Hi, we've got a shot at supplying a robotic lawn mower to a big garden-tool brand that sells through DIY chains. It's the kind that stays inside a boundary wire and goes home to charge. They want 30,000 a year for lawns up to 800 m², and they reopen the price every autumn, so aim for 180 euros ex works without the dock and leave us somewhere to go. We mould plastics and rubber and do assembly and test ourselves. Around us we have toolmakers, die casters, sheet metal, stamping, turning, milling, spring, wire and tube shops, painters, platers and board assemblers.

It has to cut at least 160 mm wide, at a height the owner sets by hand from 25 to 50 mm, and climb a one-in-three slope. It runs on 18 V and should go 2.5 hours on a charge at an average 36 W. Keep it within 600 x 410 x 250 mm and 9.5 kg, so it ships as a normal parcel and one person can carry it. It lives outside all season in sun, rain and wet clippings, and people will hose it down: IP45. The dock already exists. Its pole is 32 mm wide, with a contact plate on each flank 98 to 106 mm above the ground, and gives 21 V at 3 A.

Safety is to EN 50636-2-107, so the blades must stop when it's lifted or tipped, and there's a stop button on top. People are rough with these things: the stop button has to take a 200 N blow, the carrying grip a 150 N pull to the rear, the height adjuster 4 N m when forced against its end, and a drive wheel 6 N m when it jams.

## Design

**What the slope and the battery allow**

I size the drive at the mass limit. 9.5 kg weighs 93 N. On one in three, 29 N of that pulls back, and I allow 13 N for rolling in grass. On a 192 mm wheel, 42 N x 0.096 m is 4.0 N m, or about 2 N m a wheel. A gearless hub motor would have to make that at 35 rpm, which is under 8 W of output for a lot of copper loss. I take an 18 V brushless motor with a 100:1 planetary gear, rated 3 N m and 6 N m at peak. At 35 rpm the mower does 0.35 m/s.

Two driven wheels at the rear and one caster in front steer by speed difference. A second front caster would steady the nose, but four wheels on a stiff chassis leave one hanging on uneven ground, and that may be a driven one. It also costs another stem, wheel and pair of bushes.

The wheel's mid-plane stands 36 mm outboard of the bearing in the motor flange. With all the weight on two wheels, 47 N x 36 mm on an 8 mm shaft gives 34 MPa. A 3 x 28 spring pin drives the wheel. The nut clamps its washer on a shoulder of the shaft, so the plastic hub carries no clamp load.

36 W for 2.5 h is 90 Wh, which is an 18 V, 5 Ah pack. It stands upright behind the axle, where its 0.7 kg presses on the driven wheels, and goes in from below into a blind-mate receptacle. The main board also stands upright, in a tray 12 mm deep. Laid flat it would take 68 mm of length, and the mower would use up nearly all of the 600.

**Cutting without throwing steel**

A rigid bar of 180 x 40 x 2 mm steel weighs 113 g and carries 14 J at 2,800 rpm. A swinging blade of 35 x 18 x 0.6 weighs 2.5 g and carries about 0.6 J, and it folds back from a stone. I use three on a moulded disc, driven directly by a 45 W motor. Their tips sweep 180 mm. The guard's side walls stand 25 mm outside the tips at blade level, and its hem hangs 8 mm below them. The guard is open in front for the caster, where the shell's nose reaches 210 mm ahead of the tips.

**A deck that is set by hand and still gives way**

Changing the cutting height by moving the wheels would mean moving two gearmotors. Vertical slides for the deck would pack with clippings. Four equal links, 106 mm long, keep the deck level and swing 11 degrees each way for 20 mm up and down. The deck shifts less than 2 mm lengthwise.

The dial turns a drum with a ramp inside it. A fork straddles the ramp, and the deck's post hangs in the fork. When the guard meets a bump, the post slides up through the fork by as much as 20 mm. The dial has seven settings from 20 to 50 mm, 36 degrees and 5 mm apart. Two more clicks would reach 60, but there the guard's hem would hang 52 mm above the ground and the deck would have no room left to ride up, so a stop in the lid ends the travel at 50. The ramp climbs 50 mm a turn at 21.5 mm radius, which is 20 degrees. Acetal at a friction of 0.2 holds only to 11 degrees, so the deck would turn the dial back. A sprung ball in seven dimples is there to hold it; its spring has yet to be sized for the deck's weight.

**A shell that feels the tree**

A separate bumper senses only where it is fitted. I float the whole shell on four ball-ended rods, each on a close-wound spring, and magnets in the shell pass Hall sensors in the chassis. The shell gives 12 mm aft before a rib meets the tub. Stopping from 0.35 m/s in that distance takes about 5 m/s², which the wheels have yet to show on grass.

The caster's stem drops 4 mm when the nose is lifted, and a magnet on it reports that. A lift by the rear grip leaves the caster on the ground, so an accelerometer covers that case and tipping. It must allow 18 degrees nose-down on the slope, though, so the grip can rise about 115 mm with the blades turning. Before release the grip needs a switch worked by the lifting hand, and the rear posts need one each that trips when the back is lifted by the shell. The stop button works two switches, each with its own latch. Either latch takes the supply off all three motors and shorts their windings.

**Keeping the hose out**

The electronics, but for a small light board in the shell, sit in a closed tub and lid under it. A 5 mm foam cord in a 3.5 mm groove seals the rim, squeezed by 30%. A second cord rings the dial's tower, which is open to the deck below. The motors have O-rings, the wheel shafts lip seals, and the cable holes split grommets. A membrane vent lets the case breathe. The charging contacts can't be sealed, so they stand in a drained trough with a rib between them. Wings on the contacts lead the dock's pole in.

**Materials and tools for 30,000**

At this volume nearly everything is injection moulded. The price decides the tub: glass-filled polypropylene, with moulded bosses for tapping screws, in preference to an aluminium die casting that needs machining and paint. Glass-filled nylon goes where heat or load asks for it: motor flanges, carrier and its cover, links, brackets, disc and the block under the charging contacts. One bracket tool serves four places, one link tool four, and one contact both poles.

The shell, surround, dial and stop button are ASA, for the sun. The lid's console sees it too, but is PC-ABS in the model; before release it needs ASA or a UV-stabilised grade, and a weathering test. The top panel is UV-stabilised polypropylene, which moves more with heat than the shell. Its screw holes in the shell are therefore slots that point at the panel's middle.

Moulding asks for draft, even walls (2.6 to 3.6 mm in the chassis) and rounded inside corners. Side cores form the motor ports, and slides form the wheel arches. Blades and contacts are stamped, the disc hub is turned, and the caster stem is bent from 8 mm stainless rod. Motors, pack, bearings, seals and connectors are bought.

**Leads, assembly and service**

Each kind of lead has its own connector series or pin count, so none matches another kind's socket. The cutter's lead has a loop for the deck's travel. The lid's lead has one so that the lid can be laid beside the tub.

The vent and the battery's receptacle go into the tub first, then the drives, and the cutting unit, caster and charging block from below. Fork and drum, main and boundary boards and lid follow from above, then dial, posts and wheels. Battery, guard and disc go in from below, and the shell presses on last. For service, the shell pulls off its four balls and its light unplugs, a blade needs one screw and the battery cover four. The dial's screw is under a peel-off label.

**Check against the brief**

The model still has the 90 Wh pack, the charging diode, the PC-ABS lid, the fork's weak finger and the guard's open front and present hem; it lacks the comb and the switches for the grip and rear posts.

- Size: met, 530 x 370 x 222 mm over the shell and stop button, within 600 x 410 x 250.
- Mass: 8.2 kg estimated against 9.5, to be weighed.
- Cut: met, 180 mm wide against 160, and 20 to 50 mm high against 25 to 50. At 20 the guard's hem is only 12 mm off the ground and will scrape on rough lawns, so a trial must decide whether the lid's stop should bar that click. At 50 the deck can ride up only 10 mm.
- Slope: the motors have the torque, 2 N m needed against 3 rated. Grip on wet grass is to be tested. There is no brake, only gear drag and shorted windings.
- Run time: 90 Wh / 36 W is exactly 2.5 h with a new pack. Nothing is left for ageing or the drive home, so in use it is missed. Ten 3.5 Ah cells make 126 Wh, which worn to 80% still gives 2.8 h. Over 100 Wh the pack ships as dangerous goods, so the buyer must say whether run time or normal parcel comes first.
- 800 m²: 0.18 m x 0.35 m/s x 2.5 h sweeps about 570 m² a charge before overlap, so it needs at least two charges. Coverage is to be tested.
- Dock: the contacts' faces span 94 to 112 mm above the ground, and 31 mm between them grips the 32 mm pole. Met on paper for the plates. The trough and port leave the pole about 90 to 108 mm above the ground, so its full height must be asked of the buyer. At 21 V the charging diode's drop leaves the five cells in series short of full, so a MOSFET must replace it.
- IP45: to be tested.
- EN 50636-2-107: missed as drawn, by the rear lift, by the guard's open front and by its hem at the high settings. A child's arm fits under the shell's 44 mm hem and reaches the blades. Before release the guard needs a comb behind the caster, its gaps set by the standard's probes; it may spoil the cut. At 50 mm, which the brief asks for, the comb and the hem would end 42 mm above the ground and let a hand beneath, so the probes must also set their depth. All of it is then to be tested, above all the guard's front.
- Height adjuster, 4 N m at its end: the drum's lug takes 110 N at 36.5 mm radius, about 25 MPa in bending. The lid's stops are to be tested. If the deck is jammed while being raised, the fork's upper finger breaks well before 4 N m, so it must be made deeper or the dial must slip first.
- Drive wheel, 6 N m: 750 N on each side of the pin is about 175 MPa in shear. The pin's bending and the plastic slot are to be tested.
- Stop button, 200 N, and grip, 150 N: to be tested.
- Price: not costed. Parts, tools and labour must be priced against 180 euros ex works, with savings held back for the autumn talks. The polypropylene tub, the shared tools and the tapping screws serve it.

design.py (build123d, millimetres) builds the pieces and their assembly, and ends with product, the parts list, where each made piece names the folder of its shop programs. Its other words: bodies: what moves as one, the first standing still; joins: how the copies of a body hold; joints: a tree, each at 0 in the pose drawn; lifted: off the floor for this move; stops: copies that meet at the end of a range; loops: pins that close a linkage; couples: gears, screws, belts and cables; followers: pushed along until they touch; rolls: how it runs on the floor; springs: their two ends; cables: drawn only; order: each copy with the way it comes from, and how far; show: about six seconds of the product at work; along: threaded on before the wire is fixed; bends: pressed aside as the other moves; yearly: how many are made in a year; spec: the ratings, loads, sizes and flows of such a product; drives: what moves each axis. Part 1 of 4:

FILE: design.py
"""Three-wheel boundary-wire robotic lawn mower. The origin is on the floor under the rear axle; the nose points to -y, and +x is the mower's left."""
import math
from bisect import bisect
from functools import cache
from itertools import accumulate

from build123d import *


# ---------------------------------------------------------------- axes
AXLE_Z, WHEEL_X, WHEEL_WIDTH, WHEEL_BARREL_R, LUGS = 96, 134, 41, 87, 24  # WHEEL_X: the wheel's inner face
SPOKES, SPOKE_ANGLE = 5, 12
CASTER_Y, CASTER_R, CASTER_HALF, TRAIL, CASTER_DROP = -272, 40, 24, 24, 4
DISC_Y, DISC_R, BLADE_PIVOT_R, HUB_SCREW_R = -89, 78, 64, 13
CUT_Z, CUT_TRAVEL = 40, 20  # cutting height as drawn, and how far the deck goes down, and up over a bump
LINK_Y, LINK_LENGTH, LINK_Z, LINK_X, LINK_WIDTH = -226, 106, (90, 114), 52, 10
DIAL_Y, DIAL_Z, CONSOLE_TILT, DIAL_STEP, DIAL_STEPS, DIAL_RISE = -150, 178.5, 5, 36, 4, 2  # degrees a click, clicks down and clicks up
CONSOLE = Pos(0, DIAL_Y, DIAL_Z) * Rot(CONSOLE_TILT, 0, 0)  # the lid's top face, with its origin on the dial's axis
POSTS = [(116, -263, 82), (-116, -263, 82), (109, 90, 116), (-109, 90, 116)]  # the floors of the four cups
SKIRT_Z, FLOAT = 44, (12, 5)  # the shell gives so far aft and ahead

# ---------------------------------------------------------------- chassis
CASE_WALL, WALL, THIN_WALL = 3.6, 3, 2.6
CASE_FILLET, FILLET, THIN_FILLET = 1.8, 1.3, 1  # in the mouldings' inside corners, about half a wall
TUB_PLAN, TUB_CORNER = [(58, -312), (85, -286), (85, -226), (104, -202), (104, 46), (78, 66), (78, 94)], 16
RIM_Z, FLOOR_Z, FRONT_FLOOR_Z, RIM_WIDTH, CORD, SMALL_CORD = 128, 84, 107, 7.5, 5, 3  # heights
TUNNEL_X, TUNNEL_Y, TUNNEL_Z, BAY_Y, BAY_Z = 71, (-204, -44), 143, -244, 128  # the deck's tunnel and the link bay ahead of it
PORT_X, PORT_HALF, PORT_BORE, PORT_SCREW, TROUGH_R = 112, 30.5, 47.2, 22.5, 22.2
LID_SCREWS = [(61, -322), (103, -221), (115, -140), (115, -48), (115, 42), (54, 105)]
BATTERY_BAY, BATTERY_X, BATTERY, BATTERY_Z = (-62, 62, 35.5, 80.5), -10, (100, 41, 70), 82
BATTERY_PAD, BATTERY_GAP = (40, 28, 3), 2  # foam between the pack and the bay's ceiling
BATTERY_SCREWS, BATTERY_PANEL = [(76, 32), (63, 86.5)], 1.2  # the middle of the cover stands so far proud
FRONT_COVER_SCREW, BLOCK_SCREW, BLOCK_Z, NOSE_Y = (71, -257), (23, -331), 76, -340
TUBE_BOTTOM, TUBE_TOP, CUP = FRONT_FLOOR_Z - WALL, 122, (44, 46)  # the caster's bearing tube
BOARD_THICK, BOARD_CORNER = 1.6, 1.5
MAIN_TRAY, TRAY_AT, TRAY_BOSS, TRAY_TONGUE, TONGUE_LENGTH, MAIN_BOARD, MAIN_HOLES = (164, 68), (0, -39.5, 126), 8.5, 3, 60, (156, 60), (73, 25)
FRONT_BOARD, FRONT_BOARD_AT = (112, 26), (0, -285.5, 125)
USB_BOARD, USB_BOARD_AT, USB_HOLE_Y = (16, 40), (52.5, 58, 121), 15.5
CUTTER_LEAD_AT, CHARGE_LEAD_AT, BREATHER_AT = (-36, -66), (30, -299), (34, -31)
CUTTER_HOLE, CHARGE_HOLE, BREATHER_HOLE = 16, 12, 9  # the first passes the cutter's plug, the second the charge lead's ring terminals
BAY_TOP = BATTERY_Z + BATTERY[2] + BATTERY_GAP + CASE_WALL
PACK_PLUG_AT, PACK_PLUG, RECEPTACLE, RECEPTACLE_SEAT, RECEPTACLE_SCREW_X = (-40, 58), (10, 11), 14, BAY_TOP + 6, 12  # the pack's blind-mate plug: across and high

# ---------------------------------------------------------------- console, in its own frame
CONSOLE_PLAN, SHOULDER_DEPTH = (-52, 52, -98, 240), 22
DIAL_R, DIAL_TOP, DIAL_RIBS, LABEL_R, DIAL_SCREW_Y = 34, 22, 36, 23, -19.5
DRUM_R, DRUM_SEAT, DRUM_BOTTOM, DRUM_TOP, RAMP_MID, RAMP_R, NUB_R = 30, -27, -36, 18, -10, 21.5, 2.2
RAMP_LEAD = CUT_TRAVEL * 360 / (DIAL_STEP * DIAL_STEPS)
TOWER_SEAL_R, TOWER_TOP, DETENT_R, DETENT_BALL, DETENT_SPRING = 46, -21, 35.5, 5, 13
DIMPLE_D, DIMPLE_CONE, DRUM_PLAY, DIAL_KEYS, DIAL_KEY_Z = 5, 50, 0.4, (0, 60, 120, 180), DRUM_TOP - 5  # the cone's half angle; the keys' angles
DIAL_CAP, WINDOW_CORNER, WINDOW_THICK = (2 * LABEL_R + 4, 0.5), 4, 1
KEYPAD, WINDOW, KEYS_X, KEYS_Y = (-42, 42, 47, 99), (-35, 35, 52, 75), (-27, -9, 9, 27), 86  # the keys: OK, home, start, power
KEYPAD_CORNER, FOIL, FOIL_POCKET, WINDOW_LAP, KEY_HOLE = 6, 0.25, 0.3, 2.5, 13  # the foil laps over the window's edge all round
DISPLAY_BOARD, DISPLAY_AT, DISPLAY_HOLES = (86, 92), (0, 96, -15.1), (38.5, 40)
STOP_Y, STOP_BASE, STOP_HINGE_Y, STOP_SPRING_Y, STOP_BAR = (115, 168), 3.5, 212, 157.5, 4.4
STOP_LEVER, STOP_LEVER_END, STOP_PEG_D, STOP_PEG_Z, STOP_SPRING = (50, 3.4), STOP_HINGE_Y + 3, 11, 3.2, 22  # the lever's width and thickness
STOP_KEY_Y, STOP_KEY_X, STOP_KEY_HEIGHT, STOP_HOLE = 135, 4, 5, 21  # both switches stand under the one peg
STOP_RIBS_Y, STOP_RIB_Z = (STOP_KEY_Y, 147), STOP_SPRING - 3  # ribs under the cap carry a palm's blow to its walls
STOP_PAD, STOP_RING, STOP_RING_SCREW_X, PAD_SQUEEZE = (28, 2), (32, 3.4), 19.5, 0.35  # diameter and thickness of each
SWITCH_COVER, SWITCH_COVER_HEIGHT, SWITCH_COVER_SCREW = (-45, 45, 170, 226), 9.5, (35, 182)
RAIN_DISH_AT, RAIN_DISH, RAIN_PITCH = (45, 151), (11.5, 19.5, 3), 8  # under the open sky, beside the stop button
RAIN_AT = [(RAIN_DISH_AT[0], RAIN_DISH_AT[1] + side * RAIN_PITCH / 2) for side in (-1, 1)]
LIGHT_SOCKET_AT, LIGHT_SOCKET_D = (84, -20, -SHOULDER_DEPTH), 8  # an M8 panel socket

# ---------------------------------------------------------------- cutting deck, as drawn
GUARD_R, GUARD_HEM_Z, GUARD_FRONT = 120, 32, -213
GUARD_ROOF = [(-260, 61), (-181, 61), (-148, 56), (-56, 56, 2), (-53, 52.5, 2), (-18, 52.5, 2), (-14, 47.5, 2), (60, 47.5)]  # y and z of its underside, and a corner's radius
GUARD_SCREWS = [(34, -189, 64.4), (24, -62, 56)]
CARRIER_PLAN, CARRIER_Z, CARRIER_TOP, COVER_SCREWS = (-46, 46, -164, -54), 58.6, 73, [(39, -157), (39, -61)]
BRACKET_SCREW, MOTOR_SCREW_R, LIFT_POST_Y, COVER_LEAD_AT = (-11, 9), 21.5, -148, (-22, -146)
DISC_CENTRE_Z, BLADE, BLADE_HEEL, BLADE_SEAT = 7, (35, 18, 0.6), 9.5, 0.9  # heights above the blades
INSERT_HOLE, INSERT_LENGTH = 5.6, 6  # the standard hole for an M4 heat-set insert, which is 6.3 over its knurl
HUB_D, HUB_FLANGE, HUB_BOSS_D, HUB_HEIGHT, HUB_CHAMFER, SHAFT_D = 35, 7, 16, 11, 0.4, 8
SPRING_LUG = (14, 8.5)  # along and across a link

# ---------------------------------------------------------------- shell posts, above a cup's floor
FOOT_D, FOOT_TOP, POST_SPRING, POST_WIRE, POST_SPRING_D, BALL_Z, BALL_D, SOCKET_D = 30, 14, 30, 2.5, 16, 68, 9, 14.6

# ---------------------------------------------------------------- pilots and clearances for the tapping screws
PILOT, CLEAR, BOSS = 3.1, 4.4, 9
SMALL_PILOT, SMALL_CLEAR, SMALL_BOSS = 2.3, 3.3, 6.4


# ---------------------------------------------------------------- features
def pair(points):
    """Each point and its mirror image across the centre line."""
    return [(side * x, *rest) for x, *rest in points for side in (1, -1)]


def both_sides(half):
    """A symmetric outline from its +x half."""
    return [*half, *((-x, *rest) for x, *rest in half[::-1])]


def rect(x0, x1, y0, y1):
    return [(x0, y0), (x1, y0), (x1, y1), (x0, y1)]


def centred(width, length, x=0, y=0):
    return rect(x - width / 2, x + width / 2, y - length / 2, y + length / 2)


def polar(r, angle):
    return r * math.cos(math.radians(angle)), r * math.sin(math.radians(angle))


def around(count, shape, start=0):
    return [Rot(0, 0, start + 360 * k / count) * shape for k in range(count)]


def outline(points, r=0, grow=0, z=0):
    """A closed outline, moved outward by grow. Corners have the radius r, or a point's own third number."""
    corners = [Vector(p[0], p[1], z) for p in points]
    hand = math.copysign(1, sum(a.cross(b).Z for a, b in zip(corners, corners[1:] + corners[:1])))
    turns = []
    for k, here in enumerate(corners):
        into, out = (here - corners[k - 1]).normalized(), (corners[(k + 1) % len(corners)] - here).normalized()
        angle, radius = math.atan2(into.cross(out).Z * hand, into.dot(out)), points[k][2] if len(points[k]) > 2 else r
        outward = (into + out).cross(Vector(0, 0, hand)).normalized()
        here += outward * (grow / math.cos(angle / 2))
        radius = radius and max(radius + grow * math.copysign(1, angle), 0.3)
        reach, inset = radius * math.tan(abs(angle) / 2), radius * (1 / math.cos(angle / 2) - 1)
        turns.append((here - into * reach, here - outward * math.copysign(inset, angle), here + out * reach))
    edges = []
    for turn, following in zip(turns, turns[1:] + turns[:1]):
        if (turn[0] - turn[2]).length > 1e-6:
            edges.append(Edge.make_three_point_arc(*turn))
        edges.append(Edge.make_line(turn[2], following[0]))
    return Wire(edges)


def pad(points, z0, z1, r=0, draft=1.0, grow=0):
    """An outline at z0, extruded to z1 and narrowing by the draft."""
    solid = Solid.extrude(Face(outline(points, r, grow, z0)), (0, 0, z1 - z0))
    walls = [face for face in solid.faces() if abs(face.normal_at().Z) < 0.5]
    return solid.draft(walls, Plane((0, 0, z0), z_dir=(0, 0, z1 - z0)), draft) if draft else solid


def peg(x, y, d, z0, z1, draft=1.0):
    """A round of diameter d at z0 that runs to z1, narrowing by the draft."""
    base, height = Plane((x, y, z0), x_dir=(1, 0, 0), z_dir=(0, 0, z1 - z0)), abs(z1 - z0)
    return Solid.make_cone(d / 2, d / 2 - height * math.tan(math.radians(draft)), height, base) if draft else Solid.make_cylinder(d / 2, height, base)


def rib(a, b, thick, z0, z1, draft=0.7):
    across = (Vector(b) - Vector(a)).cross(Vector(0, 0, 1)).normalized() * thick / 2
    return pad([tuple(p)[:2] for p in (Vector(a) + across, Vector(b) + across, Vector(b) - across, Vector(a) - across)], z0, z1, draft=draft)


def wedge(low, z0, high, z1, r=0):
    """A ruled loft between two outlines."""
    return Solid.make_loft([outline(low, r, z=z0), outline(high, r, z=z1)], ruled=True)


def turned(profile):
    """A profile of (radius, z) or (radius, z, fillet), revolved about z."""
    return Solid.revolve(Plane.XZ * Face(outline(profile)), 360, Axis.Z)


def across(profile, half=300):
    """A profile of (y, z), extruded right across the mower."""
    return Solid.extrude(Plane.YZ.offset(-half) * Face(outline(profile)), (2 * half, 0, 0))


def cord(path, d):
    """A round sealing cord along a closed path."""
    return Solid.sweep(Face(Wire.make_circle(d / 2, Plane(path @ 0, x_dir=(0, 0, 1), z_dir=path % 0))), path)


def coil(outer, wire, length):
    with BuildPart() as spring:
        add(peg(0, 0, outer, 0, length, 0))
        cut(peg(0, 0, outer - 2 * wire, 0, length, 0))
    return spring.part


def level_edges(shape, *heights):
    """The edges that lie level at one of these heights."""
    return shape.edges().filter_by(lambda edge: any(all(abs((edge @ t).Z - z) < 1e-3 for t in (0, 0.3, 0.7, 1)) for z in heights))


def rounded(solid, r, *heights):
    """A solid with its edges at these heights rounded."""
    return solid.fillet(r, level_edges(solid, *heights))


def inside_corners(shape):
    """The edges at which two faces meet in a hollow corner."""
    met, found = {}, []
    for face in shape.faces():
        for edge in face.edges():
            normal = face.normal_at(edge @ 0.5)
            if edge in met and normal.cross(met[edge]).dot(edge % 0.5) < -0.5:
                found.append(edge)
            met[edge] = normal
    return ShapeList(found)


def cut(*tools):
    add(list(tools), mode=Mode.SUBTRACT)


def join(*features):
    add(list(features))

# ---------------------------------------------------------------- the skin of the floating shell
# Feature lines of the +x half, each at the same twenty stations from the nose (0) to the tail (19).
HEM = [(x, y, SKIRT_Z) for x, y in [(0, -389), (37, -387), (72, -379), (100, -366), (136, -338), (164, -296), (178, -247), (183, -200), (184.5, -160), (185, -125),
       (184.5, -85), (183.5, -40), (182, 10), (178, 58), (166, 99), (139, 123), (105, 134), (81, 143), (41, 145), (0, 145.5)]]
LIP = [(0, -388.5, 56), (37, -386.5, 56), (72, -378.5, 56), (99.5, -365.5, 56), (135.5, -337.5, 56), (163.5, -295.5, 57), (177, -247, 58), (181.5, -198, 66), (179, -153, 97), (174, -127, 143),
       (170, -91, 185), (167.5, -42, 206), (166, 10, 211), (163, 55, 201), (154, 92, 179), (131, 114, 167), (101, 125, 164), (78, 134, 160), (40, 137, 159), (0, 137.5, 159)]
ROOT = [(0, -385, 65), (36.5, -383, 65), (71, -375, 65), (98, -362.5, 65), (133, -335, 66), (160, -294, 68), (173, -246, 73), (175, -202, 84), (169, -163, 108), (154, -132, 145),
        (137, -92, 180), (130, -42, 198), (126, 8, 206), (120, 46, 209), (106, 69, 210), (85, 79, 211), (64, 82, 212), (46, 83, 213.5), (23, 83, 214.5), (0, 83, 215)]
SHOULDER = [(0, -378, 122), (35, -376, 122), (67, -369, 122.5), (94, -357, 125), (128, -331, 130), (153, -291, 137), (164.5, -245, 144), (165, -203, 149), (155, -165, 154), (136, -133, 170),
            (119, -92, 192), (113, -42, 204), (109, 4, 211), (102, 35, 214), (89, 52, 215), (72, 61, 216), (55, 64, 216.5), (39, 65, 217), (20, 65, 217.5), (0, 65, 217.5)]
FOOT = [(0, -304, 181), (38, -302.5, 180.5), (72, -293, 180), (92, -267, 181.5), (99, -243, 184.5), (102, -222, 187), (104.5, -200, 189.5), (105, -178, 191.5), (101, -157, 194), (88, -131, 199.5),
        (80, -92, 206), (78, -45, 211), (76.5, -6, 214.5), (73, 15, 216), (65, 27, 216.5), (53, 32, 217), (41, 34, 217.5), (29, 34.5, 218), (15, 35, 218), (0, 35, 218)]
BROW = [(0, -294, 183), (36, -292.5, 183.2), (68, -284.5, 184), (85.5, -264, 186.1), (92, -242, 188.4), (95, -222, 190.5), (97.5, -200, 192.8), (98, -178, 195), (95, -157, 197), (83.5, -130, 201.5),
        (76, -92, 207.5), (74, -45, 212), (72.5, -7, 215), (69.5, 13, 216.5), (62.5, 24, 217), (51.5, 28.5, 217.5), (40, 30.5, 218), (28.5, 31, 218.5), (15, 31.5, 218.5), (0, 31.5, 218.5)]
CREST = [(0, -252, 187.4), (28, -251.5, 187.5), (53, -249, 187.7), (67, -239, 188.8), (73, -225, 190.2), (76.5, -210, 191.8), (79, -193, 194), (80, -175, 196.5), (77, -154, 199.5), (68.5, -127, 204),
         (66.5, -90, 209), (66, -45, 213), (65, -9, 215.5), (63, 9, 216.5), (58, 19, 217), (49, 23, 217.5), (39, 24.5, 218), (28, 25, 218.5), (14, 25.5, 218.5), (0, 25.5, 218.5)]
WELL = [(0, -228, 181), (23, -227.5, 181), (43, -225, 181), (54, -219, 181), (59, -209, 182), (61, -197, 183), (61.5, -183, 185), (61.5, -167, 187.5), (61.5, -148, 190.5), (61, -123, 195),
        (60.5, -88, 199), (60, -45, 202), (59.5, -11, 204.5), (58, 6, 206.5), (54, 16, 208), (46, 20.5, 208.5), (37, 22, 208.5), (27, 22.5, 208.5), (14, 23, 208.5), (0, 23, 208.5)]
TAIL = len(HEM) - 1
HOOD = (2, 3)  # stations of the two creases between which the hood steps down
HOOD_DROP, HOOD_PINCH = 16, 0.8
# (station, mm) tables: how far each span is crowned, and how far each corner's blend reaches
SHELL_CROWNS = [[(0, 0)], [(0, 0), (8, 0), (10, 1), (12, 1.5), (13, 3), (15, 8), (19, 6)], [(0, 0)], [(0, 2), (2, 2.5), (4, 4), (7, 4.5), (9, 3), (11, 1), (13, 0.3), (19, 0)]]
SHELL_BLENDS = [[(0, 2.5), (6, 3), (8.5, 5.5), (14, 5.5), (16, 6), (19, 6)], [(0, 2.5), (5, 2.5), (7, 4), (19, 4)], [(0, 6), (4, 7), (6, 10), (7.5, 10), (9.5, 2), (19, 2)]]
SURROUND_CROWNS = [[(0, 0)], [(0, 0)], [(0, 0)]]
SURROUND_BLENDS = [[(0, 3.5), (2, 3.5), (4, 2), (9, 1), (19, 1)], [(0, 3), (19, 3)]]
# The top panel's edge: mm below the shoulder. It rises over the nose, drops round the vents, and is notched at the tail.
SEAM = [(0, -19), (0.7, -18), (1.3, -14), (1.85, 10), (3, 11), (4, 11.5), (4.9, 14), (5.6, 37), (6.1, 41), (7.3, 38), (7.6, 27), (7.9, 13), (9, 7), (10, 4.5), (16.35, 4.5), (16.9, -5), (19, -6)]
NOTCH_LINE = [(15.8, 7.5), (16.65, -11), (19, -12.5)]  # the fine groove that follows the notch
RING_BREAKS = [0, *HOOD, 9.5, TAIL]
RING_FINE = [(1.1, 2), (4.5, 5.9), (7, 8.3), (16, 17.3)]  # stretches where the panel's edge turns sharply
SHELL_WALL, PANEL_WALL, PANEL_GAP, RECESS = 3.4, 2, 0.5, 2.4
PANEL_RELIEF = [(0, 1), (2.7, 1), (3, 1.6), (3.5, 1), (19, 1)]  # how far the panel's underside stops short of its upper edge
FACETS = (2, 4, 4)  # rings of the recess under the top panel
SHELF = [(0, 5), (2, 5), (3.3, 22), (7.6, 22), (9.5, 4), (19, 4)]  # the ledge under the console surround


def ramp(x, soft):
    """max(x, 0), with its corner rounded."""
    return 0 if x <= -soft else x if x >= soft else (x + soft) ** 2 / (4 * soft)


def table(rows, u, soft=0.7):
    """A size that changes from station to station."""
    slopes = [0, *((b[1] - a[1]) / (b[0] - a[0]) for a, b in zip(rows, rows[1:])), 0]
    return rows[0][1] + sum((after - before) * ramp(TAIL - abs(TAIL - abs(u)) - row[0], soft) for row, before, after in zip(rows, slopes, slopes[1:]))


def feature_line(points, drop=0, pinch=0):
    """A closed, symmetric spline, as a function of the station. It drops over the hood; pinch draws the hood's two creases together."""
    curve = Edge.make_spline(points, [(points[1][0], 0, 0), (-points[-2][0], 0, 0)], parameters=list(range(TAIL + 1)), scale=False).geom_adaptor()

    def point_at(u):
        side, u = math.copysign(1, u * (TAIL - abs(u))), TAIL - abs(TAIL - abs(u))
        hood, behind = min(max(HOOD[1] - u, 0), 1), min(max(u - HOOD[1], 0) / 3, 1)
        x, y, z = curve.Value(u - pinch * (1 - hood) * (1 - behind) ** 2).Coord()
        return Vector(side * x, y, z - drop * hood)
    return point_at


class Skin:
    """Crowned spans between feature lines, with blended corners. A place on it is a station u and a distance s up from its lower edge."""

    def __init__(self, lines, crowns, blends):
        self.lines, self.crowns, self.blends = lines, crowns, blends

    @cache
    def profile(self, u):
        corners = [line(u) for line in self.lines]
        along = [line(u + 0.5) - line(u - 0.5) for line in self.lines]
        tops = [(a + b) / 2 + (p + q).cross(b - a).normalized() * 2 * table(crown, u) for a, b, p, q, crown in zip(corners, corners[1:], along, along[1:], self.crowns)]
        poles = [corners[0], tops[0]]
        for corner, before, after, blend in zip(corners[1:], tops, tops[1:], self.blends):
            reach = table(blend, u)
            poles += [corner + (before - corner).normalized() * reach, corner, corner + (after - corner).normalized() * reach, after]
        poles.append(corners[-1])
        arcs = [poles[k:k + 3] for k in range(0, len(poles) - 1, 2)]
        return [[tuple(p) for p in arc] for arc in arcs], [0, *accumulate((b - a).length + (c - b).length for a, b, c in arcs)]

    def mark(self, k):
        """Where the k-th span or blend begins."""
        return lambda u: self.profile(u)[1][k]

    def place(self, u, s):
        """The point and the outward normal."""
        arcs, marks = self.profile(u)
        k = min(max(bisect(marks, s) - 1, 0), len(arcs) - 1)
        t = (s - marks[k]) / (marks[k + 1] - marks[k])
        blend = lambda arc, weights: [sum(w * p[i] for w, p in zip(weights, arc)) for i in range(3)]
        weights = ((1 - t) ** 2, 2 * t * (1 - t), t * t)
        ahead, behind = (blend(self.profile(u + step)[0][k], weights) for step in (0.02, -0.02))
        return Vector(blend(arcs[k], weights)), Vector([a - b for a, b in zip(ahead, behind)]).cross(Vector(blend(arcs[k], (t - 1, 1 - 2 * t, t)))).normalized()

    def at(self, u, s, depth=0.0):
        """Under the skin. In the top span, what lies deeper than the recess sinks straight down, so that the hood's creases don't fold it."""
        point, normal = self.place(u, s)
        *_, start, end = self.profile(u)[1]
        sunk = max(depth - RECESS, 0) * min(max(2 * (s - start) / (end - start), 0), 1)
        return point - normal * (depth - sunk) - Vector(0, 0, 1.15 * sunk)

    def band(self, start, end, depth=0.0, count=2):
        """Rings from one distance to another, at a depth under the skin."""
        return [ring(lambda u, t=k / (count - 1): self.at(u, start(u) + t * (end(u) - start(u)), depth)) for k in range(count)]

    def plane(self, u, part, depth=0.0, span=-1):
        """The tangent plane at that part of a span's width."""
        start, end = (self.mark(k)(abs(u)) for k in ((span - 1, span) if span < 0 else (span, span + 1)))
        point, normal = self.place(u, start + part * (end - start))
        return Plane(point - normal * depth, z_dir=normal)


def ring(point_at):
    """The +x half of a curve round the shell, through point_at(station). It crosses the centre line squarely."""
    fine = [k / 16 for k in range(16 * TAIL + 1) if k % 4 == 0 or any(a <= k / 16 <= b for a, b in RING_FINE)]
    points = [point_at(u) for u in fine]

    def way(k, side):
        a, b = (k - 1, k + 1) if fine[k] not in (0, *HOOD, TAIL) else (k, k + side)
        chord = (points[b] - points[a]) / (fine[b] - fine[a])
        return Vector(chord.X, 0, 0) if fine[k] in (0, TAIL) else chord
    ends = [fine.index(u) for u in RING_BREAKS]
    return Wire([Edge.make_spline(points[a:b + 1], [way(a, 1), way(b, -1)], parameters=fine[a:b + 1], scale=False) for a, b in zip(ends, ends[1:])])


def lofted(bands):
    """The faces lofted through each band of rings, and ruled across the step from one band to the next."""
    steps = [[a[-1], b[0]] for a, b in zip(bands, bands[1:] + bands[:1]) if (a[-1].center() - b[0].center()).length > 0.001]
    half = [face for band in [*bands, *steps] if len(band) > 1 for face in Shell.make_loft(band, ruled=len(band) == 2).faces()]
    return [*half, *(face.mirror(Plane.YZ) for face in half)]


BODY = Skin([*(feature_line(line, pinch=HOOD_PINCH) for line in (HEM, LIP, ROOT, SHOULDER)), feature_line(FOOT, HOOD_DROP)], SHELL_CROWNS, SHELL_BLENDS)
SURROUND = Skin([feature_line(FOOT, HOOD_DROP), *map(feature_line, (BROW, CREST, WELL))], SURROUND_CROWNS, SURROUND_BLENDS)


def seam(shift=0.0):
    return lambda u: (BODY.mark(5)(u) + BODY.mark(6)(u)) / 2 - table(SEAM, u, 0.1) + shift


def under_panel(start, depth, short=lambda u: 0, counts=(3, 5, 5)):
    """The bands from the panel's edge over the shoulder to the console surround."""
    low, high = (lambda u, k=k, least=least: start(u) + least + ramp(BODY.mark(k)(u) - start(u) - least, 1) for k, least in ((5, 1.5), (6, 5)))
    edges = [start, low, high, lambda u: BODY.mark(7)(u) - short(u)]
    return [BODY.band(a, b, depth, count) for a, b, count in zip(edges, edges[1:], counts)]


def below_panel(depth, end):
    """The bands of the skirt, the wheel arches and the wall, up to the panel's edge."""
    wall = lambda u: BODY.mark(5)(u) - 1 - ramp(BODY.mark(5)(u) + 1 - end(u), 1)
    edges = [*map(BODY.mark, range(5)), wall, end]
    return [BODY.band(a, b, depth, count) for a, b, count in zip(edges, edges[1:], (2, 2, 5, 3, 2, 6) if depth else (2, 4, 5, 4, 2, 8))]


def faceted(bands):
    """The same bands as ruled strips, for faces that nobody sees."""
    return [[a, b] for band in bands for a, b in zip(band, band[1:])]


def shelf_at(u, reach):
    """A point of the ledge under the console surround."""
    inward = SURROUND.lines[2](u) - SURROUND.lines[0](u)
    return BODY.at(u, BODY.mark(7)(u), RECESS) + Vector(inward.X, inward.Y).normalized() * reach


def shell_faces():
    """The shell's bands of rings: those of its outside and those of its inside, each from the hem to the console opening."""
    def shelf(drop, short):
        return [ring(lambda u: shelf_at(u, table(SHELF, u) - short) - Vector(0, 0, drop))]
    outside = [*below_panel(0, seam()), *faceted(under_panel(seam(0.2), RECESS, counts=FACETS)), shelf(0.3, 0)]
    inside = [*faceted([*below_panel(SHELL_WALL, seam(-2.5)), *under_panel(seam(-0.5), 2 * RECESS, counts=FACETS)]), shelf(0.3 + RECESS, -0.1)]
    return outside, inside


def panel_faces():
    return under_panel(seam(PANEL_GAP), 0, lambda u: PANEL_GAP), under_panel(seam(PANEL_GAP + 0.2), PANEL_WALL, lambda u: PANEL_GAP + table(PANEL_RELIEF, u, 0.05))


def surround_faces():
    return [[SURROUND.band(SURROUND.mark(k), SURROUND.mark(k + 1), depth, 4 if k % 2 else 3) for k in range(5)] for depth in (0, PANEL_WALL)]


def walled(outside, inside):
    """The wall between two lofted skins."""
    return Solid(Shell(lofted([*outside, *(band[::-1] for band in inside[::-1])]))).fix()


# ---------------------------------------------------------------- shell
ARCH = [(-104, 40), (-118, 82, 95), (-110, 146, 85), (-46, 201, 95), (41, 204, 105), (108, 153, 40), (123, 149)]  # y, z and a corner's radius
BUMPER_FOOT = (131, 108)  # y, z
CHARGE_PORT, NOSE_R = [(22, 79), (34, 106), (28, 114.5)], 320  # x, z; the nose's radius in plan
PORT_SEAT, PORT_END, PORT_THROAT = 373, 363, [(15, 84), (22, 104), (17, 110)]  # ahead of the axle; x, z
VENTS = [[(-286, 126), (-264, 129), (-256, 115), (-269, 113)], [(-258, 130), (-232, 133.5), (-227, 118.5), (-250, 116)], [(-226, 134.5), (-190, 138), (-199, 123), (-221, 119.5)]]  # y, z
VENT_BEVEL, NOSE_RIBS = (1.3, 52), [((81, -349), (92, -345))]  # depth and angle; the ends of a rib inside the nose
PANEL_BOSSES = [(1.35, 0.3), (4.3, 0.35), (7.4, 0.5), (10.3, 0.5), (14.5, 0.5)]  # station, part of the top's width
SURROUND_BOSSES, BOSS_DROP, CUP_FLOOR = [(86.5, -238), (91, -178)], 12.5, 2.2
CUP_BORE, CUP_WALL, PANEL_SLOT = 7.2, 2.1, 1.4  # the shell's screw cups; the top panel's are so much wider, and their holes so much longer
BUMP_SENSOR_X = 22  # inboard of the magnets, so that a push from the side changes their field too
MAGNETS, MAGNET_D, MAGNET_THICK, SHELL_STOP_Z = [(32, -310, 148)], 12, 4, 124  # the magnets pass well to the sides of the lift sensor
BROW_PLANE = Pos(0, BROW[0][1], BROW[0][2]) * Rot(6, 0, 0)
GRIP_PATCH = [(35, 6.5), (64, 14), (81, 32), (89, 54), (88, 68), (81, 80), (78, 66), (71, 51), (55, 40), (25, 37.5)]
BADGE, GRIP_PITCH, GRIP_ANGLE = [(49, 16), (52, 29)], 4.5, 37
LENS_END, LENS_EDGES, LENS_THICK = 1.87, (5, 13), 2.4  # the last station, mm up the brow's face, and along the mower
LIGHT_BOARD, LIGHT_AT, LIGHT_SCREW_X = (96, 12), (0, -285.5, 173), 30  # the middle of its back; it stands upright, facing the lens
LIGHT_SCREWS = [(x, LIGHT_AT[1] + 4.05, LIGHT_AT[2] - LIGHT_BOARD[1] / 2) for x in (LIGHT_SCREW_X, -LIGHT_SCREW_X)]
PANEL_SEATS = [BODY.plane(side * u, part) for u, part in PANEL_BOSSES for side in (1, -1)]


def nearest_plane(skin, miss, span):
    """The station and the part of a span's width at which miss(point) is least."""
    score = lambda place: miss(skin.plane(*place, span=span).origin)
    u, part = min(((u, k / 4) for u in range(TAIL + 1) for k in range(5)), key=score)
    for step in (0.5, 0.25, 0.125, 0.0625):
        u, part = min(((u + a * step, part + b * step / 2) for a in (-1, 0, 1) for b in (-1, 0, 1)), key=score)
    return u, part


def skin_over(skin, x, y, span=-1):
    """The tangent plane of a span, over a point of the plan."""
    u, part = nearest_plane(skin, lambda point: math.dist((point.X, point.Y), (abs(x), y)), span)
    return skin.plane(math.copysign(u, x), part, span=span)


def hung(feature, plane, depth):
    """A feature that hangs from a wall, trimmed at that depth under its face."""
    return feature.split(plane.offset(-depth), Keep.BOTTOM)


@cache
def surround_seats():
    planes = [skin_over(SURROUND, x, y, 2) for x, y in pair(SURROUND_BOSSES)]
    return [Plane((x, y, round(plane.origin.Z, 1)), z_dir=plane.z_dir) for (x, y), plane in zip(pair(SURROUND_BOSSES), planes)]


def screw_bosses(seats):
    bosses = [hung(peg(*tuple(s.origin)[:2], SMALL_BOSS, s.origin.Z - BOSS_DROP, s.origin.Z + 6, -1), s, PANEL_WALL / 2) for s in seats]
    return [boss - peg(*tuple(s.origin)[:2], SMALL_PILOT, s.origin.Z - BOSS_DROP, s.origin.Z - BOSS_DROP + 8.5, 0) for boss, s in zip(bosses, seats)]


def port_prism(inset):
    """The charging port's outline, flaring forward from the seat of its liner."""
    return Plane.XZ * pad(both_sides(CHARGE_PORT), PORT_SEAT, 430, r=4, draft=-1.5, grow=0.7 - inset)


def charge_port():
    return port_prism(-0.05)


def make_port_liner():
    """A funnel that leads the dock's pole from the shell's opening to the contacts."""
    wall = 1.8
    funnel = lambda inset: Plane.XZ * Solid.make_loft([outline(both_sides(plan), 4, 0.7 - inset, z) for plan, z in ((CHARGE_PORT, PORT_SEAT), (PORT_THROAT, PORT_END))], ruled=True)
    with BuildPart() as liner:
        add(port_prism(0))
        join(funnel(0))
        cut(port_prism(wall), funnel(wall))
        add(peg(0, NOSE_R + ROOT[0][1], 2 * NOSE_R, ROOT[0][2], 125, 7.2), mode=Mode.INTERSECT)
    return liner.part


ARCH_LAND = [(95, 95), (113.5, 155)]  # x and z of a flat that blunts the arch's rear edge, where it runs out through the tail at a flat angle


def arch_core(side, arch=ARCH):
    """What is taken away from one side: a wheel arch and half of the open tail."""
    edge = [*arch, BUMPER_FOOT, (185, BUMPER_FOOT[1] + 1.5), (185, 10), (ARCH[0][0], 10)]
    across_body = lambda profile: Plane.YZ * pad(profile, 0, 220, draft=-1, grow=-(WHEEL_X + WHEEL_WIDTH) * math.tan(math.radians(1)))
    corner, step = Vector(ARCH[-1]), (Vector(ARCH[-1]) - Vector(ARCH[-2])) / 4
    behind = across_body([*(tuple(corner + way * step)[:2] for way in (-1, 1)), (140, 100), (120, 100)])
    core = across_body(edge) + (behind & Plane.XZ * pad([*ARCH_LAND, (125, 155), (125, 95)], -115, -145, draft=0))
    return core if side > 0 else core.mirror(Plane.YZ)


def cup_hole(x, y, z, slot):
    """A screw's hole in a cup's floor. The top panel shrinks and swells more than the shell, so its holes are slots that point at its middle."""
    if not slot:
        return peg(x, y, SMALL_CLEAR, z - 20, z, 0)
    middle = sum(seat.origin.Y for seat in PANEL_SEATS) / len(PANEL_SEATS)
    with BuildSketch(mode=Mode.PRIVATE) as hole:
        SlotOverall(SMALL_CLEAR + slot, SMALL_CLEAR, rotation=math.degrees(math.atan2(y - middle, x)))
    return Pos(x, y, z) * Solid.extrude(hole.face(), (0, 0, -20))


def shell_blank():
    with BuildPart() as shell:
        add(walled(*shell_faces()))
        cups = [(*seat.origin, seat, 1.5 * RECESS, PANEL_SLOT) for seat in PANEL_SEATS]
        for seat in surround_seats():
            u = min((math.copysign(k / 8, seat.origin.X) for k in range(8, 8 * TAIL)), key=lambda u: (shelf_at(u, 14) - seat.origin).length)
            middle = shelf_at(u, 14)
            up = (shelf_at(u + 0.2, 14) - shelf_at(u - 0.2, 14)).cross(middle - shelf_at(u, 0))
            cups.append((*seat.origin, Plane(middle, z_dir=up * up.Z), 0.6 * RECESS, 0))
        features = [hung(peg(x, y, CUP_BORE + slot + 2 * CUP_WALL, z - BOSS_DROP - CUP_FLOOR, z + 8, -1), plane, depth) for x, y, z, plane, depth, slot in cups]
        hollows = [peg(x, y, CUP_BORE + slot, z - BOSS_DROP, z + 8, -1.5) + cup_hole(x, y, z, slot) for x, y, z, _, _, slot in cups]
        for x, y, z in POSTS:  # seats of the ball sockets
            mouth, skin = z + BALL_Z - 5, skin_over(BODY, x, y, 6 if y < 0 else 2)
            features.append(hung(peg(x, y, SOCKET_D + 3.8, mouth, mouth + 35, -0.6), skin, 1.5 * RECESS if y < 0 else SHELL_WALL / 2)
                            - peg(x, y, SOCKET_D - 0.1, mouth, mouth + 12, 0) - peg(x, y, SOCKET_D - 2.2, mouth + 12, mouth + 40, 0.6))
        for x, y, z in pair(MAGNETS):
            features.append(hung(peg(x, y, MAGNET_D + 4, z, z + 22, -1), skin_over(BODY, x, y, 6), 1.5 * RECESS)
                            - peg(x, y, MAGNET_D + 0.1, z, z + MAGNET_THICK, 0) - peg(x, y, MAGNET_D - 3, z + MAGNET_THICK, z + 25))
        stop_y = NOSE_Y - FLOAT[0] - 0.1  # a braced rib meets the tub's nose at the end of the shell's travel
        stop = pad(rect(-6, 6, stop_y - 2.4, stop_y), SHELL_STOP_Z, 150, draft=-0.7) + [rib((x, stop_y - 1), (x, stop_y - 9), 1.8, SHELL_STOP_Z + 0.5, 150, -0.7) for x in (-4, 4)]
        features.append(hung(stop, skin_over(BODY, 0, stop_y - 4, 6), 1.5 * RECESS))
        for (x0, y0), (x1, y1) in NOSE_RIBS:
            features += [hung(rib((side * x0, y0), (side * x1, y1), 1.8, SHELL_STOP_Z, 160, -0.7), skin_over(BODY, side * (x0 + x1) / 2, (y0 + y1) / 2, 6), 1.5 * RECESS) for side in (1, -1)]
        join(*features)
        cut(*hollows)
    return shell.part


def make_shell():
    with BuildPart() as shell:
        add(shell_blank())
        cut(charge_port(), arch_core(1), arch_core(-1))
    return shell.part


def vent_bevel(vent):
    """The bevel round a vent, and its way out along x."""
    (depth, angle), middle = VENT_BEVEL, [sum(values) / len(vent) for values in zip(*vent)]
    flank = BODY.plane(*nearest_plane(BODY, lambda point: math.dist((point.Y, point.Z), middle), 4), span=4)
    corners = [flank.to_local_coords(Axis((0, y, z), (1, 0, 0)).intersect(flank)) for y, z in vent]
    bevel = flank * pad([(corner.X, corner.Y) for corner in corners], -depth - 0.3, 0.3, 1.5, -angle, -0.3)
    return bevel + Solid.extrude(bevel.faces().sort_by(Axis(flank.origin, flank.z_dir))[-1], (45, 0, 0))


def vent_cores(side):
    """The three mock vents of one side."""
    cores = [core for vent in VENTS for core in (Plane.YZ * pad(vent, 148, 215, r=1.5, draft=-4, grow=-1), vent_bevel(vent))]
    return [core if side > 0 else core.mirror(Plane.YZ) for core in cores]


def notch_groove():
    """A shallow V, lofted along its line from one side to the other."""
    first, count, sections = NOTCH_LINE[0][0], 24, []
    line = lambda u: BODY.place(u, (BODY.mark(5)(u) + BODY.mark(6)(u)) / 2 - table(NOTCH_LINE, u, 0.25))
    for u in (first + (TAIL - first) * k / count for k in range(2 * count + 1)):
        point, normal = line(u)
        sideways = (line(u + 0.02)[0] - line(u - 0.02)[0]).cross(normal).normalized()
        sections.append(Wire.make_polygon([point + sideways * a + normal * b for a, b in ((-1, 0.5), (-0.2, -0.5), (0.2, -0.5), (1, 0.5))]))
    return Solid.make_loft(sections)


def top_panel_blank():
    with BuildPart() as panel:
        add(walled(*panel_faces()))
        join(*screw_bosses(PANEL_SEATS))
        cut(notch_groove())
    return panel.part


def make_top_panel():
    with BuildPart() as panel:
        add(top_panel_blank())
        cut(*vent_cores(1), *vent_cores(-1))
    return panel.part


LENS_WAY, LENS_PEG = Vector(0, -1, 0), (3.4, 14.3)  # a peg behind one end takes the gate: its diameter, and its tip behind the lens's front
LENS_PLACE = Plane(SURROUND.at(0, LENS_EDGES[0]), x_dir=(1, 0, 0), z_dir=LENS_WAY).location  # on the middle of the lens's lower edge


def lens_strip(gap, outer, inner):
    """A strip along the brow's face, between two distances behind it."""
    low, high, end = LENS_EDGES[0] - gap, LENS_EDGES[1] + gap, LENS_END + gap / 35

    def section(u):
        return Wire.make_polygon([SURROUND.at(u, s) - LENS_WAY * depth for s, depth in ((low, outer), (high, outer), (high, inner), (low, inner))])
    return Solid.make_loft([section(end * k / 8) for k in range(-8, 9)])


def lens_core():
    return lens_strip(0.08, -50, 2 * PANEL_WALL)


LENS_PEG_AT = Plane(LENS_PLACE).to_local_coords(SURROUND.at(LENS_END - 0.1, sum(LENS_EDGES) / 2))


def make_light_lens():
    with BuildPart() as lens:
        add(LENS_PLACE.inverse() * lens_strip(0, 0, LENS_THICK))
        join(peg(LENS_PEG_AT.X, LENS_PEG_AT.Y, LENS_PEG[0], -LENS_PEG[1], 0, -1) & LENS_PLACE.inverse() * lens_strip(0, LENS_THICK / 2, LENS_PEG[1]))
    return lens.part


def grip_patch():
    with BuildPart() as patch:
        add(pad(both_sides(GRIP_PATCH), -1.5, 0.7, r=3, draft=9, grow=0.2))
        cut(*(Pos(0, 40, 0) * Rot(0, 0, GRIP_ANGLE) * pad(centred(1.5, 220, k * GRIP_PITCH), 1, 0.25, draft=20) for k in range(-21, 22)))
        join(pad(both_sides(BADGE), 0, 1.6, r=1.5, draft=15))
    return BROW_PLANE * patch.part


def light_holder():
    """Two slotted posts take the light board's ends, and the flanges of two screws close them from below."""
    half, back, bottom, top = LIGHT_BOARD[0] / 2, LIGHT_AT[1], LIGHT_SCREWS[0][2], LIGHT_AT[2] + LIGHT_BOARD[1] / 2
    slot = pad(rect(-half - 0.1, half + 0.1, back - BOARD_THICK - 0.05, back + 0.05), top + 0.1, bottom - 1, draft=-0.6)
    posts = [pad(rect(side * (half - 2.4), side * (half + 1.8), back - BOARD_THICK - 1.7, back + 1.7), bottom, 190, draft=-0.6) - slot for side in (1, -1)]
    bosses = [peg(x, y, 7.4, z, 190, -1) - peg(x, y, 2.8, z, z + 13.8, 0) for x, y, z in LIGHT_SCREWS]
    return [hung(feature, Plane(BROW_PLANE), PANEL_WALL / 2) for feature in posts + bosses]


def surround_blank():
    patch, holder = grip_patch(), light_holder()
    with BuildPart() as surround:
        add(walled(*surround_faces()))
        join(patch, *screw_bosses(surround_seats()), *holder)
    return surround.part


def make_console_surround():
    with BuildPart() as surround:
        add(surround_blank())
        cut(lens_core())
    return surround.part


# ---------------------------------------------------------------- shell posts; each about the floor of its cup
FOOT_LEG, SPIGOT_D = 9, POST_SPRING_D - 2 * POST_WIRE + 0.3  # the end coils are wound onto the spigots, and bed into them
COLLAR_Z = FOOT_TOP + POST_SPRING


FOOT_SLIT, FOOT_WALL, FOOT_BARB, BARB_ROOM, LEG_SLOT = 2.2, 2, 1.1, 0.15, 3.6  # a barb's reach and its room under the cup's floor; how far in a leg's slot reaches
FOOT_PILOT, PILOT_WALL, PILOT_LEAD = (FOOT_D - 2 * FOOT_WALL - 0.2, 3), 1.8, 0.6  # the rim that centres a foot in its cup: diameter and height


def make_post_foot():
    r, spigot, catch = FOOT_D / 2, SPIGOT_D / 2, -THIN_WALL - BARB_ROOM
    with BuildPart() as foot:
        add(turned([(r, 0), (r - 0.25, FOOT_TOP, 1), (spigot, FOOT_TOP), (spigot, FOOT_TOP + 6), (spigot - 0.6, FOOT_TOP + 7), (0, FOOT_TOP + 7), (0, FOOT_TOP + 5), (spigot - 2.1, FOOT_TOP + 5),
                    (spigot - 1.9, FOOT_TOP - 2), (r - FOOT_WALL - 0.2, FOOT_TOP - 2, 0.5), (r - FOOT_WALL, 0)]))
        cut(*(pad(centred(FOOT_SLIT, 40, side * (FOOT_LEG + FOOT_SLIT) / 2), 0, FOOT_TOP - 2, draft=3) for side in (1, -1)))  # slits that free the two snap legs
        barb = turned([(r - FOOT_WALL, 0), (r, 0), (r, catch), (r + FOOT_BARB, catch), (r + FOOT_BARB, catch - 0.6), (r - 0.6, -6.5), (r - 1.9, -6.5)])
        join(*(barb & pad(centred(FOOT_LEG, 40), 0, -7, draft=3)).solids())
    return foot.part


def foot_pilot():
    """Two arcs on a cup's floor, inside the foot's skirt. They take a bump's side load, so that the snap legs only hold the foot down."""
    (d, height), r = FOOT_PILOT, FOOT_PILOT[0] / 2
    rim = turned([(0, 0), (r, 0), (r - 0.05, height - PILOT_LEAD), (r - PILOT_LEAD, height), (0, height)]) - peg(0, 0, d - 2 * PILOT_WALL, 0, height, -1)
    return (rim - pad(centred(FOOT_LEG + FOOT_SLIT, 40), 0, height, draft=-1)).solids()


def make_post_spring():
    return coil(POST_SPRING_D, POST_WIRE, POST_SPRING)


def ball_rod_blank():
    spigot, neck = SPIGOT_D / 2, 3.2
    with BuildPart() as rod:
        add(turned([(0, COLLAR_Z - 7), (spigot - 0.6, COLLAR_Z - 7), (spigot, COLLAR_Z - 6), (spigot, COLLAR_Z), (9, COLLAR_Z + 0.1), (9, COLLAR_Z + 2.4), (6, COLLAR_Z + 2.5), (5.6, COLLAR_Z + 7),
                    (neck, BALL_Z - 6), (neck, BALL_Z), (0, BALL_Z)]))
        with Locations((0, 0, BALL_Z)):
            Sphere(BALL_D / 2)
    return rod.part


def ball_rod_core():
    return turned([(0, COLLAR_Z - 40), (3.9, COLLAR_Z - 40), (3.6, COLLAR_Z + 4), (1.5, BALL_Z - 6), (1.4, BALL_Z + 1.5), (0, BALL_Z + 1.5)])


def make_ball_rod():
    with BuildPart() as rod:
        add(ball_rod_blank())
        cut(ball_rod_core())
    return rod.part


def make_post_boot():
    """Its thick cuff is stretched over the foot, and its neck over the rod's collar."""
    folds, wall, cuff, hem = 4, 1.1, 1.8, FOOT_D / 2 - 1
    inside = [(hem + 0.1, FOOT_TOP - 5), (hem, FOOT_TOP + 4)]
    for k in range(1, folds + 1):
        inside += [(hem - 1.1 * k + 0.15, FOOT_TOP + 7 * k - 2), (hem - 1.1 * k, FOOT_TOP + 7 * k + 4)]
    top, neck = COLLAR_Z + 2.5, 8.5
    outside = [(r + (cuff if k < 2 else wall), z + 0.4 * bool(k)) for k, (r, z) in enumerate(inside[:-1])]
    with BuildPart() as boot:
        add(turned([*inside[:-1], (inside[-1][0], COLLAR_Z - 1.5), (neck, COLLAR_Z), (neck, top), (5.8, top), (5.7, top + wall), (neck + 1.5, top + wall), *outside[::-1]]))
    return boot.part


def make_ball_socket():
    """About the ball's centre. Its throat is narrower than the ball, and its outside wider than the shell's seat."""
    r, ball = SOCKET_D / 2 + 0.3, BALL_D / 2 + 0.05
    with BuildPart() as socket:
        add(turned([(0, 7), (r - 0.9, 7), (r, 5.5), (r, -5), (r + 1.8, -5), (r + 1.8, -6.5), (5.8, -6.5), (4.1, -2), (0, -2)]))
        Sphere(ball, mode=Mode.SUBTRACT)
    return socket.part

# ---------------------------------------------------------------- chassis
TUB = both_sides(TUB_PLAN)
CONSOLE_PLANE, KEYS = Plane(CONSOLE), [(x, KEYS_Y) for x in KEYS_X]
DETENT_AT = CONSOLE_PLANE.from_local_coords((0, -DETENT_R, DRUM_SEAT + (DIMPLE_D * math.cos(math.radians(DIMPLE_CONE)) - DETENT_BALL) / 2 / math.sin(math.radians(DIMPLE_CONE))))  # the ball's centre
DETENT_FLOOR = DETENT_AT.Z - DETENT_BALL / 2 - DETENT_SPRING + 0.6
GRIP, GRIP_WIDTH, GRIP_BOTTOM, GRIP_ROOT = [(126, 30), (126, 76), (65, 130.2)], 11, POSTS[2][2] - THIN_WALL, 104
BRACKET_FOOT_Z = sum(LINK_Z) - CARRIER_TOP - WALL  # the face on which the front brackets hang
FRONT_BRACKET_SCREWS = [(LINK_X + BRACKET_SCREW[0], LINK_Y + side * BRACKET_SCREW[1]) for side in (1, -1)]
CUP_WEBS = [[(68, -318), (88, -303), (114, -294), (114, -283), (82, -283), (62, -312)], [(87, -243), (114, -243), (104, -226), (87, -222)]]  # from the rim to a front cup
RECEPTACLE_SCREWS = [(PACK_PLUG_AT[0] + side * RECEPTACLE_SCREW_X, PACK_PLUG_AT[1]) for side in (1, -1)]
PORT_SCREWS = [(a * PORT_SCREW, b * PORT_SCREW) for a in (1, -1) for b in (1, -1)]


def port_place(side):
    """On a motor port's face, with z pointing out along the axle."""
    return Pos(side * PORT_X, 0, AXLE_Z) * Rot(0, side * 90, 0)


def front_step(rise):
    """The room under the tub's raised front floor."""
    return across([(-400, 0), (-150 + rise / 2, 0), (-150 + rise / 2, FLOOR_Z + rise), (-176 + rise / 2, FRONT_FLOOR_Z + rise), (-400, FRONT_FLOOR_Z + rise)])


def tub_rooms(grow):
    """What opens downward: deck tunnel, link bay, caster tower and battery bay. With grow: their outsides."""
    x0, x1, y0, y1 = BATTERY_BAY
    return [pad(rect(-TUNNEL_X, TUNNEL_X, *TUNNEL_Y), FLOOR_Z, TUNNEL_Z + grow, 8, 1.5, grow),
            pad(rect(1 - TUNNEL_X, TUNNEL_X - 1, BAY_Y, TUNNEL_Y[0] + 20), FLOOR_Z, BAY_Z + grow, 4, 1, grow),
            peg(0, CASTER_Y, 17.4 + 2 * grow, FLOOR_Z, TUBE_TOP + 13 + grow, 0.6),
            pad(rect(x0, x1, y0, y1), FLOOR_Z, USB_BOARD_AT[2] + 9 + grow, 6, 1, grow),
            pad(centred(BATTERY[0] + 3, BATTERY[1] + 3, BATTERY_X, (y0 + y1) / 2), FLOOR_Z, BAY_TOP - CASE_WALL + grow, 6, 0.6, grow)]


def board_guide(x, y, thick, floor, top):
    """A post with a slot that takes the edge of an upright board or tray; x is that edge."""
    side = math.copysign(1, x)
    post = pad(rect(x - side * 2.4, x + side * 2, y - thick / 2 - 2.2, y + thick / 2 + 2.2), top, FLOOR_Z + 1, draft=-0.6)
    return post - pad(rect(x - side * 9, x + side * 0.1, y - thick / 2 - 0.05, y + thick / 2 + 0.05), floor, top + 1, draft=-0.6)


def port_core(side):
    """What the side core of a motor port takes away."""
    half = PORT_HALF + 1.5
    pocket = pad(both_sides([(half, half), (half, AXLE_Z - RIM_Z + 6.5), (18, AXLE_Z - RIM_Z + 6.5), (16.5, AXLE_Z - RIM_Z + 4.9)]), 1, -8)
    pocket = Rot(0, 0, -90 * side) * pocket - peg(0, 0, PORT_BORE + 7.3, 2, -9, -0.6) - [peg(x, y, BOSS, 2, -9, -1) for x, y in PORT_SCREWS] - around(4, pad(rect(25, 30, -2, 2), 2, -9, draft=-1), 45)
    core = pad(centred(2 * PORT_HALF + 8, 2 * PORT_HALF + 8), 0, 60, draft=-1) + pocket.solids() + peg(0, 0, PORT_BORE, 0, -13, 0.5) + [peg(x, y, PILOT, 0, -10, 0) for x, y in PORT_SCREWS]
    return port_place(side) * core


def grip_band(inset, bottom, root):
    """The rear carrying grip, from one cup round to the other."""
    band = pad(both_sides(GRIP), RIM_Z, bottom, 30, 1, -inset) - pad(both_sides(GRIP), RIM_Z, bottom, 30, -1, inset - GRIP_WIDTH)
    return band & pad(rect(-200, 200, root, 200), RIM_Z, bottom)
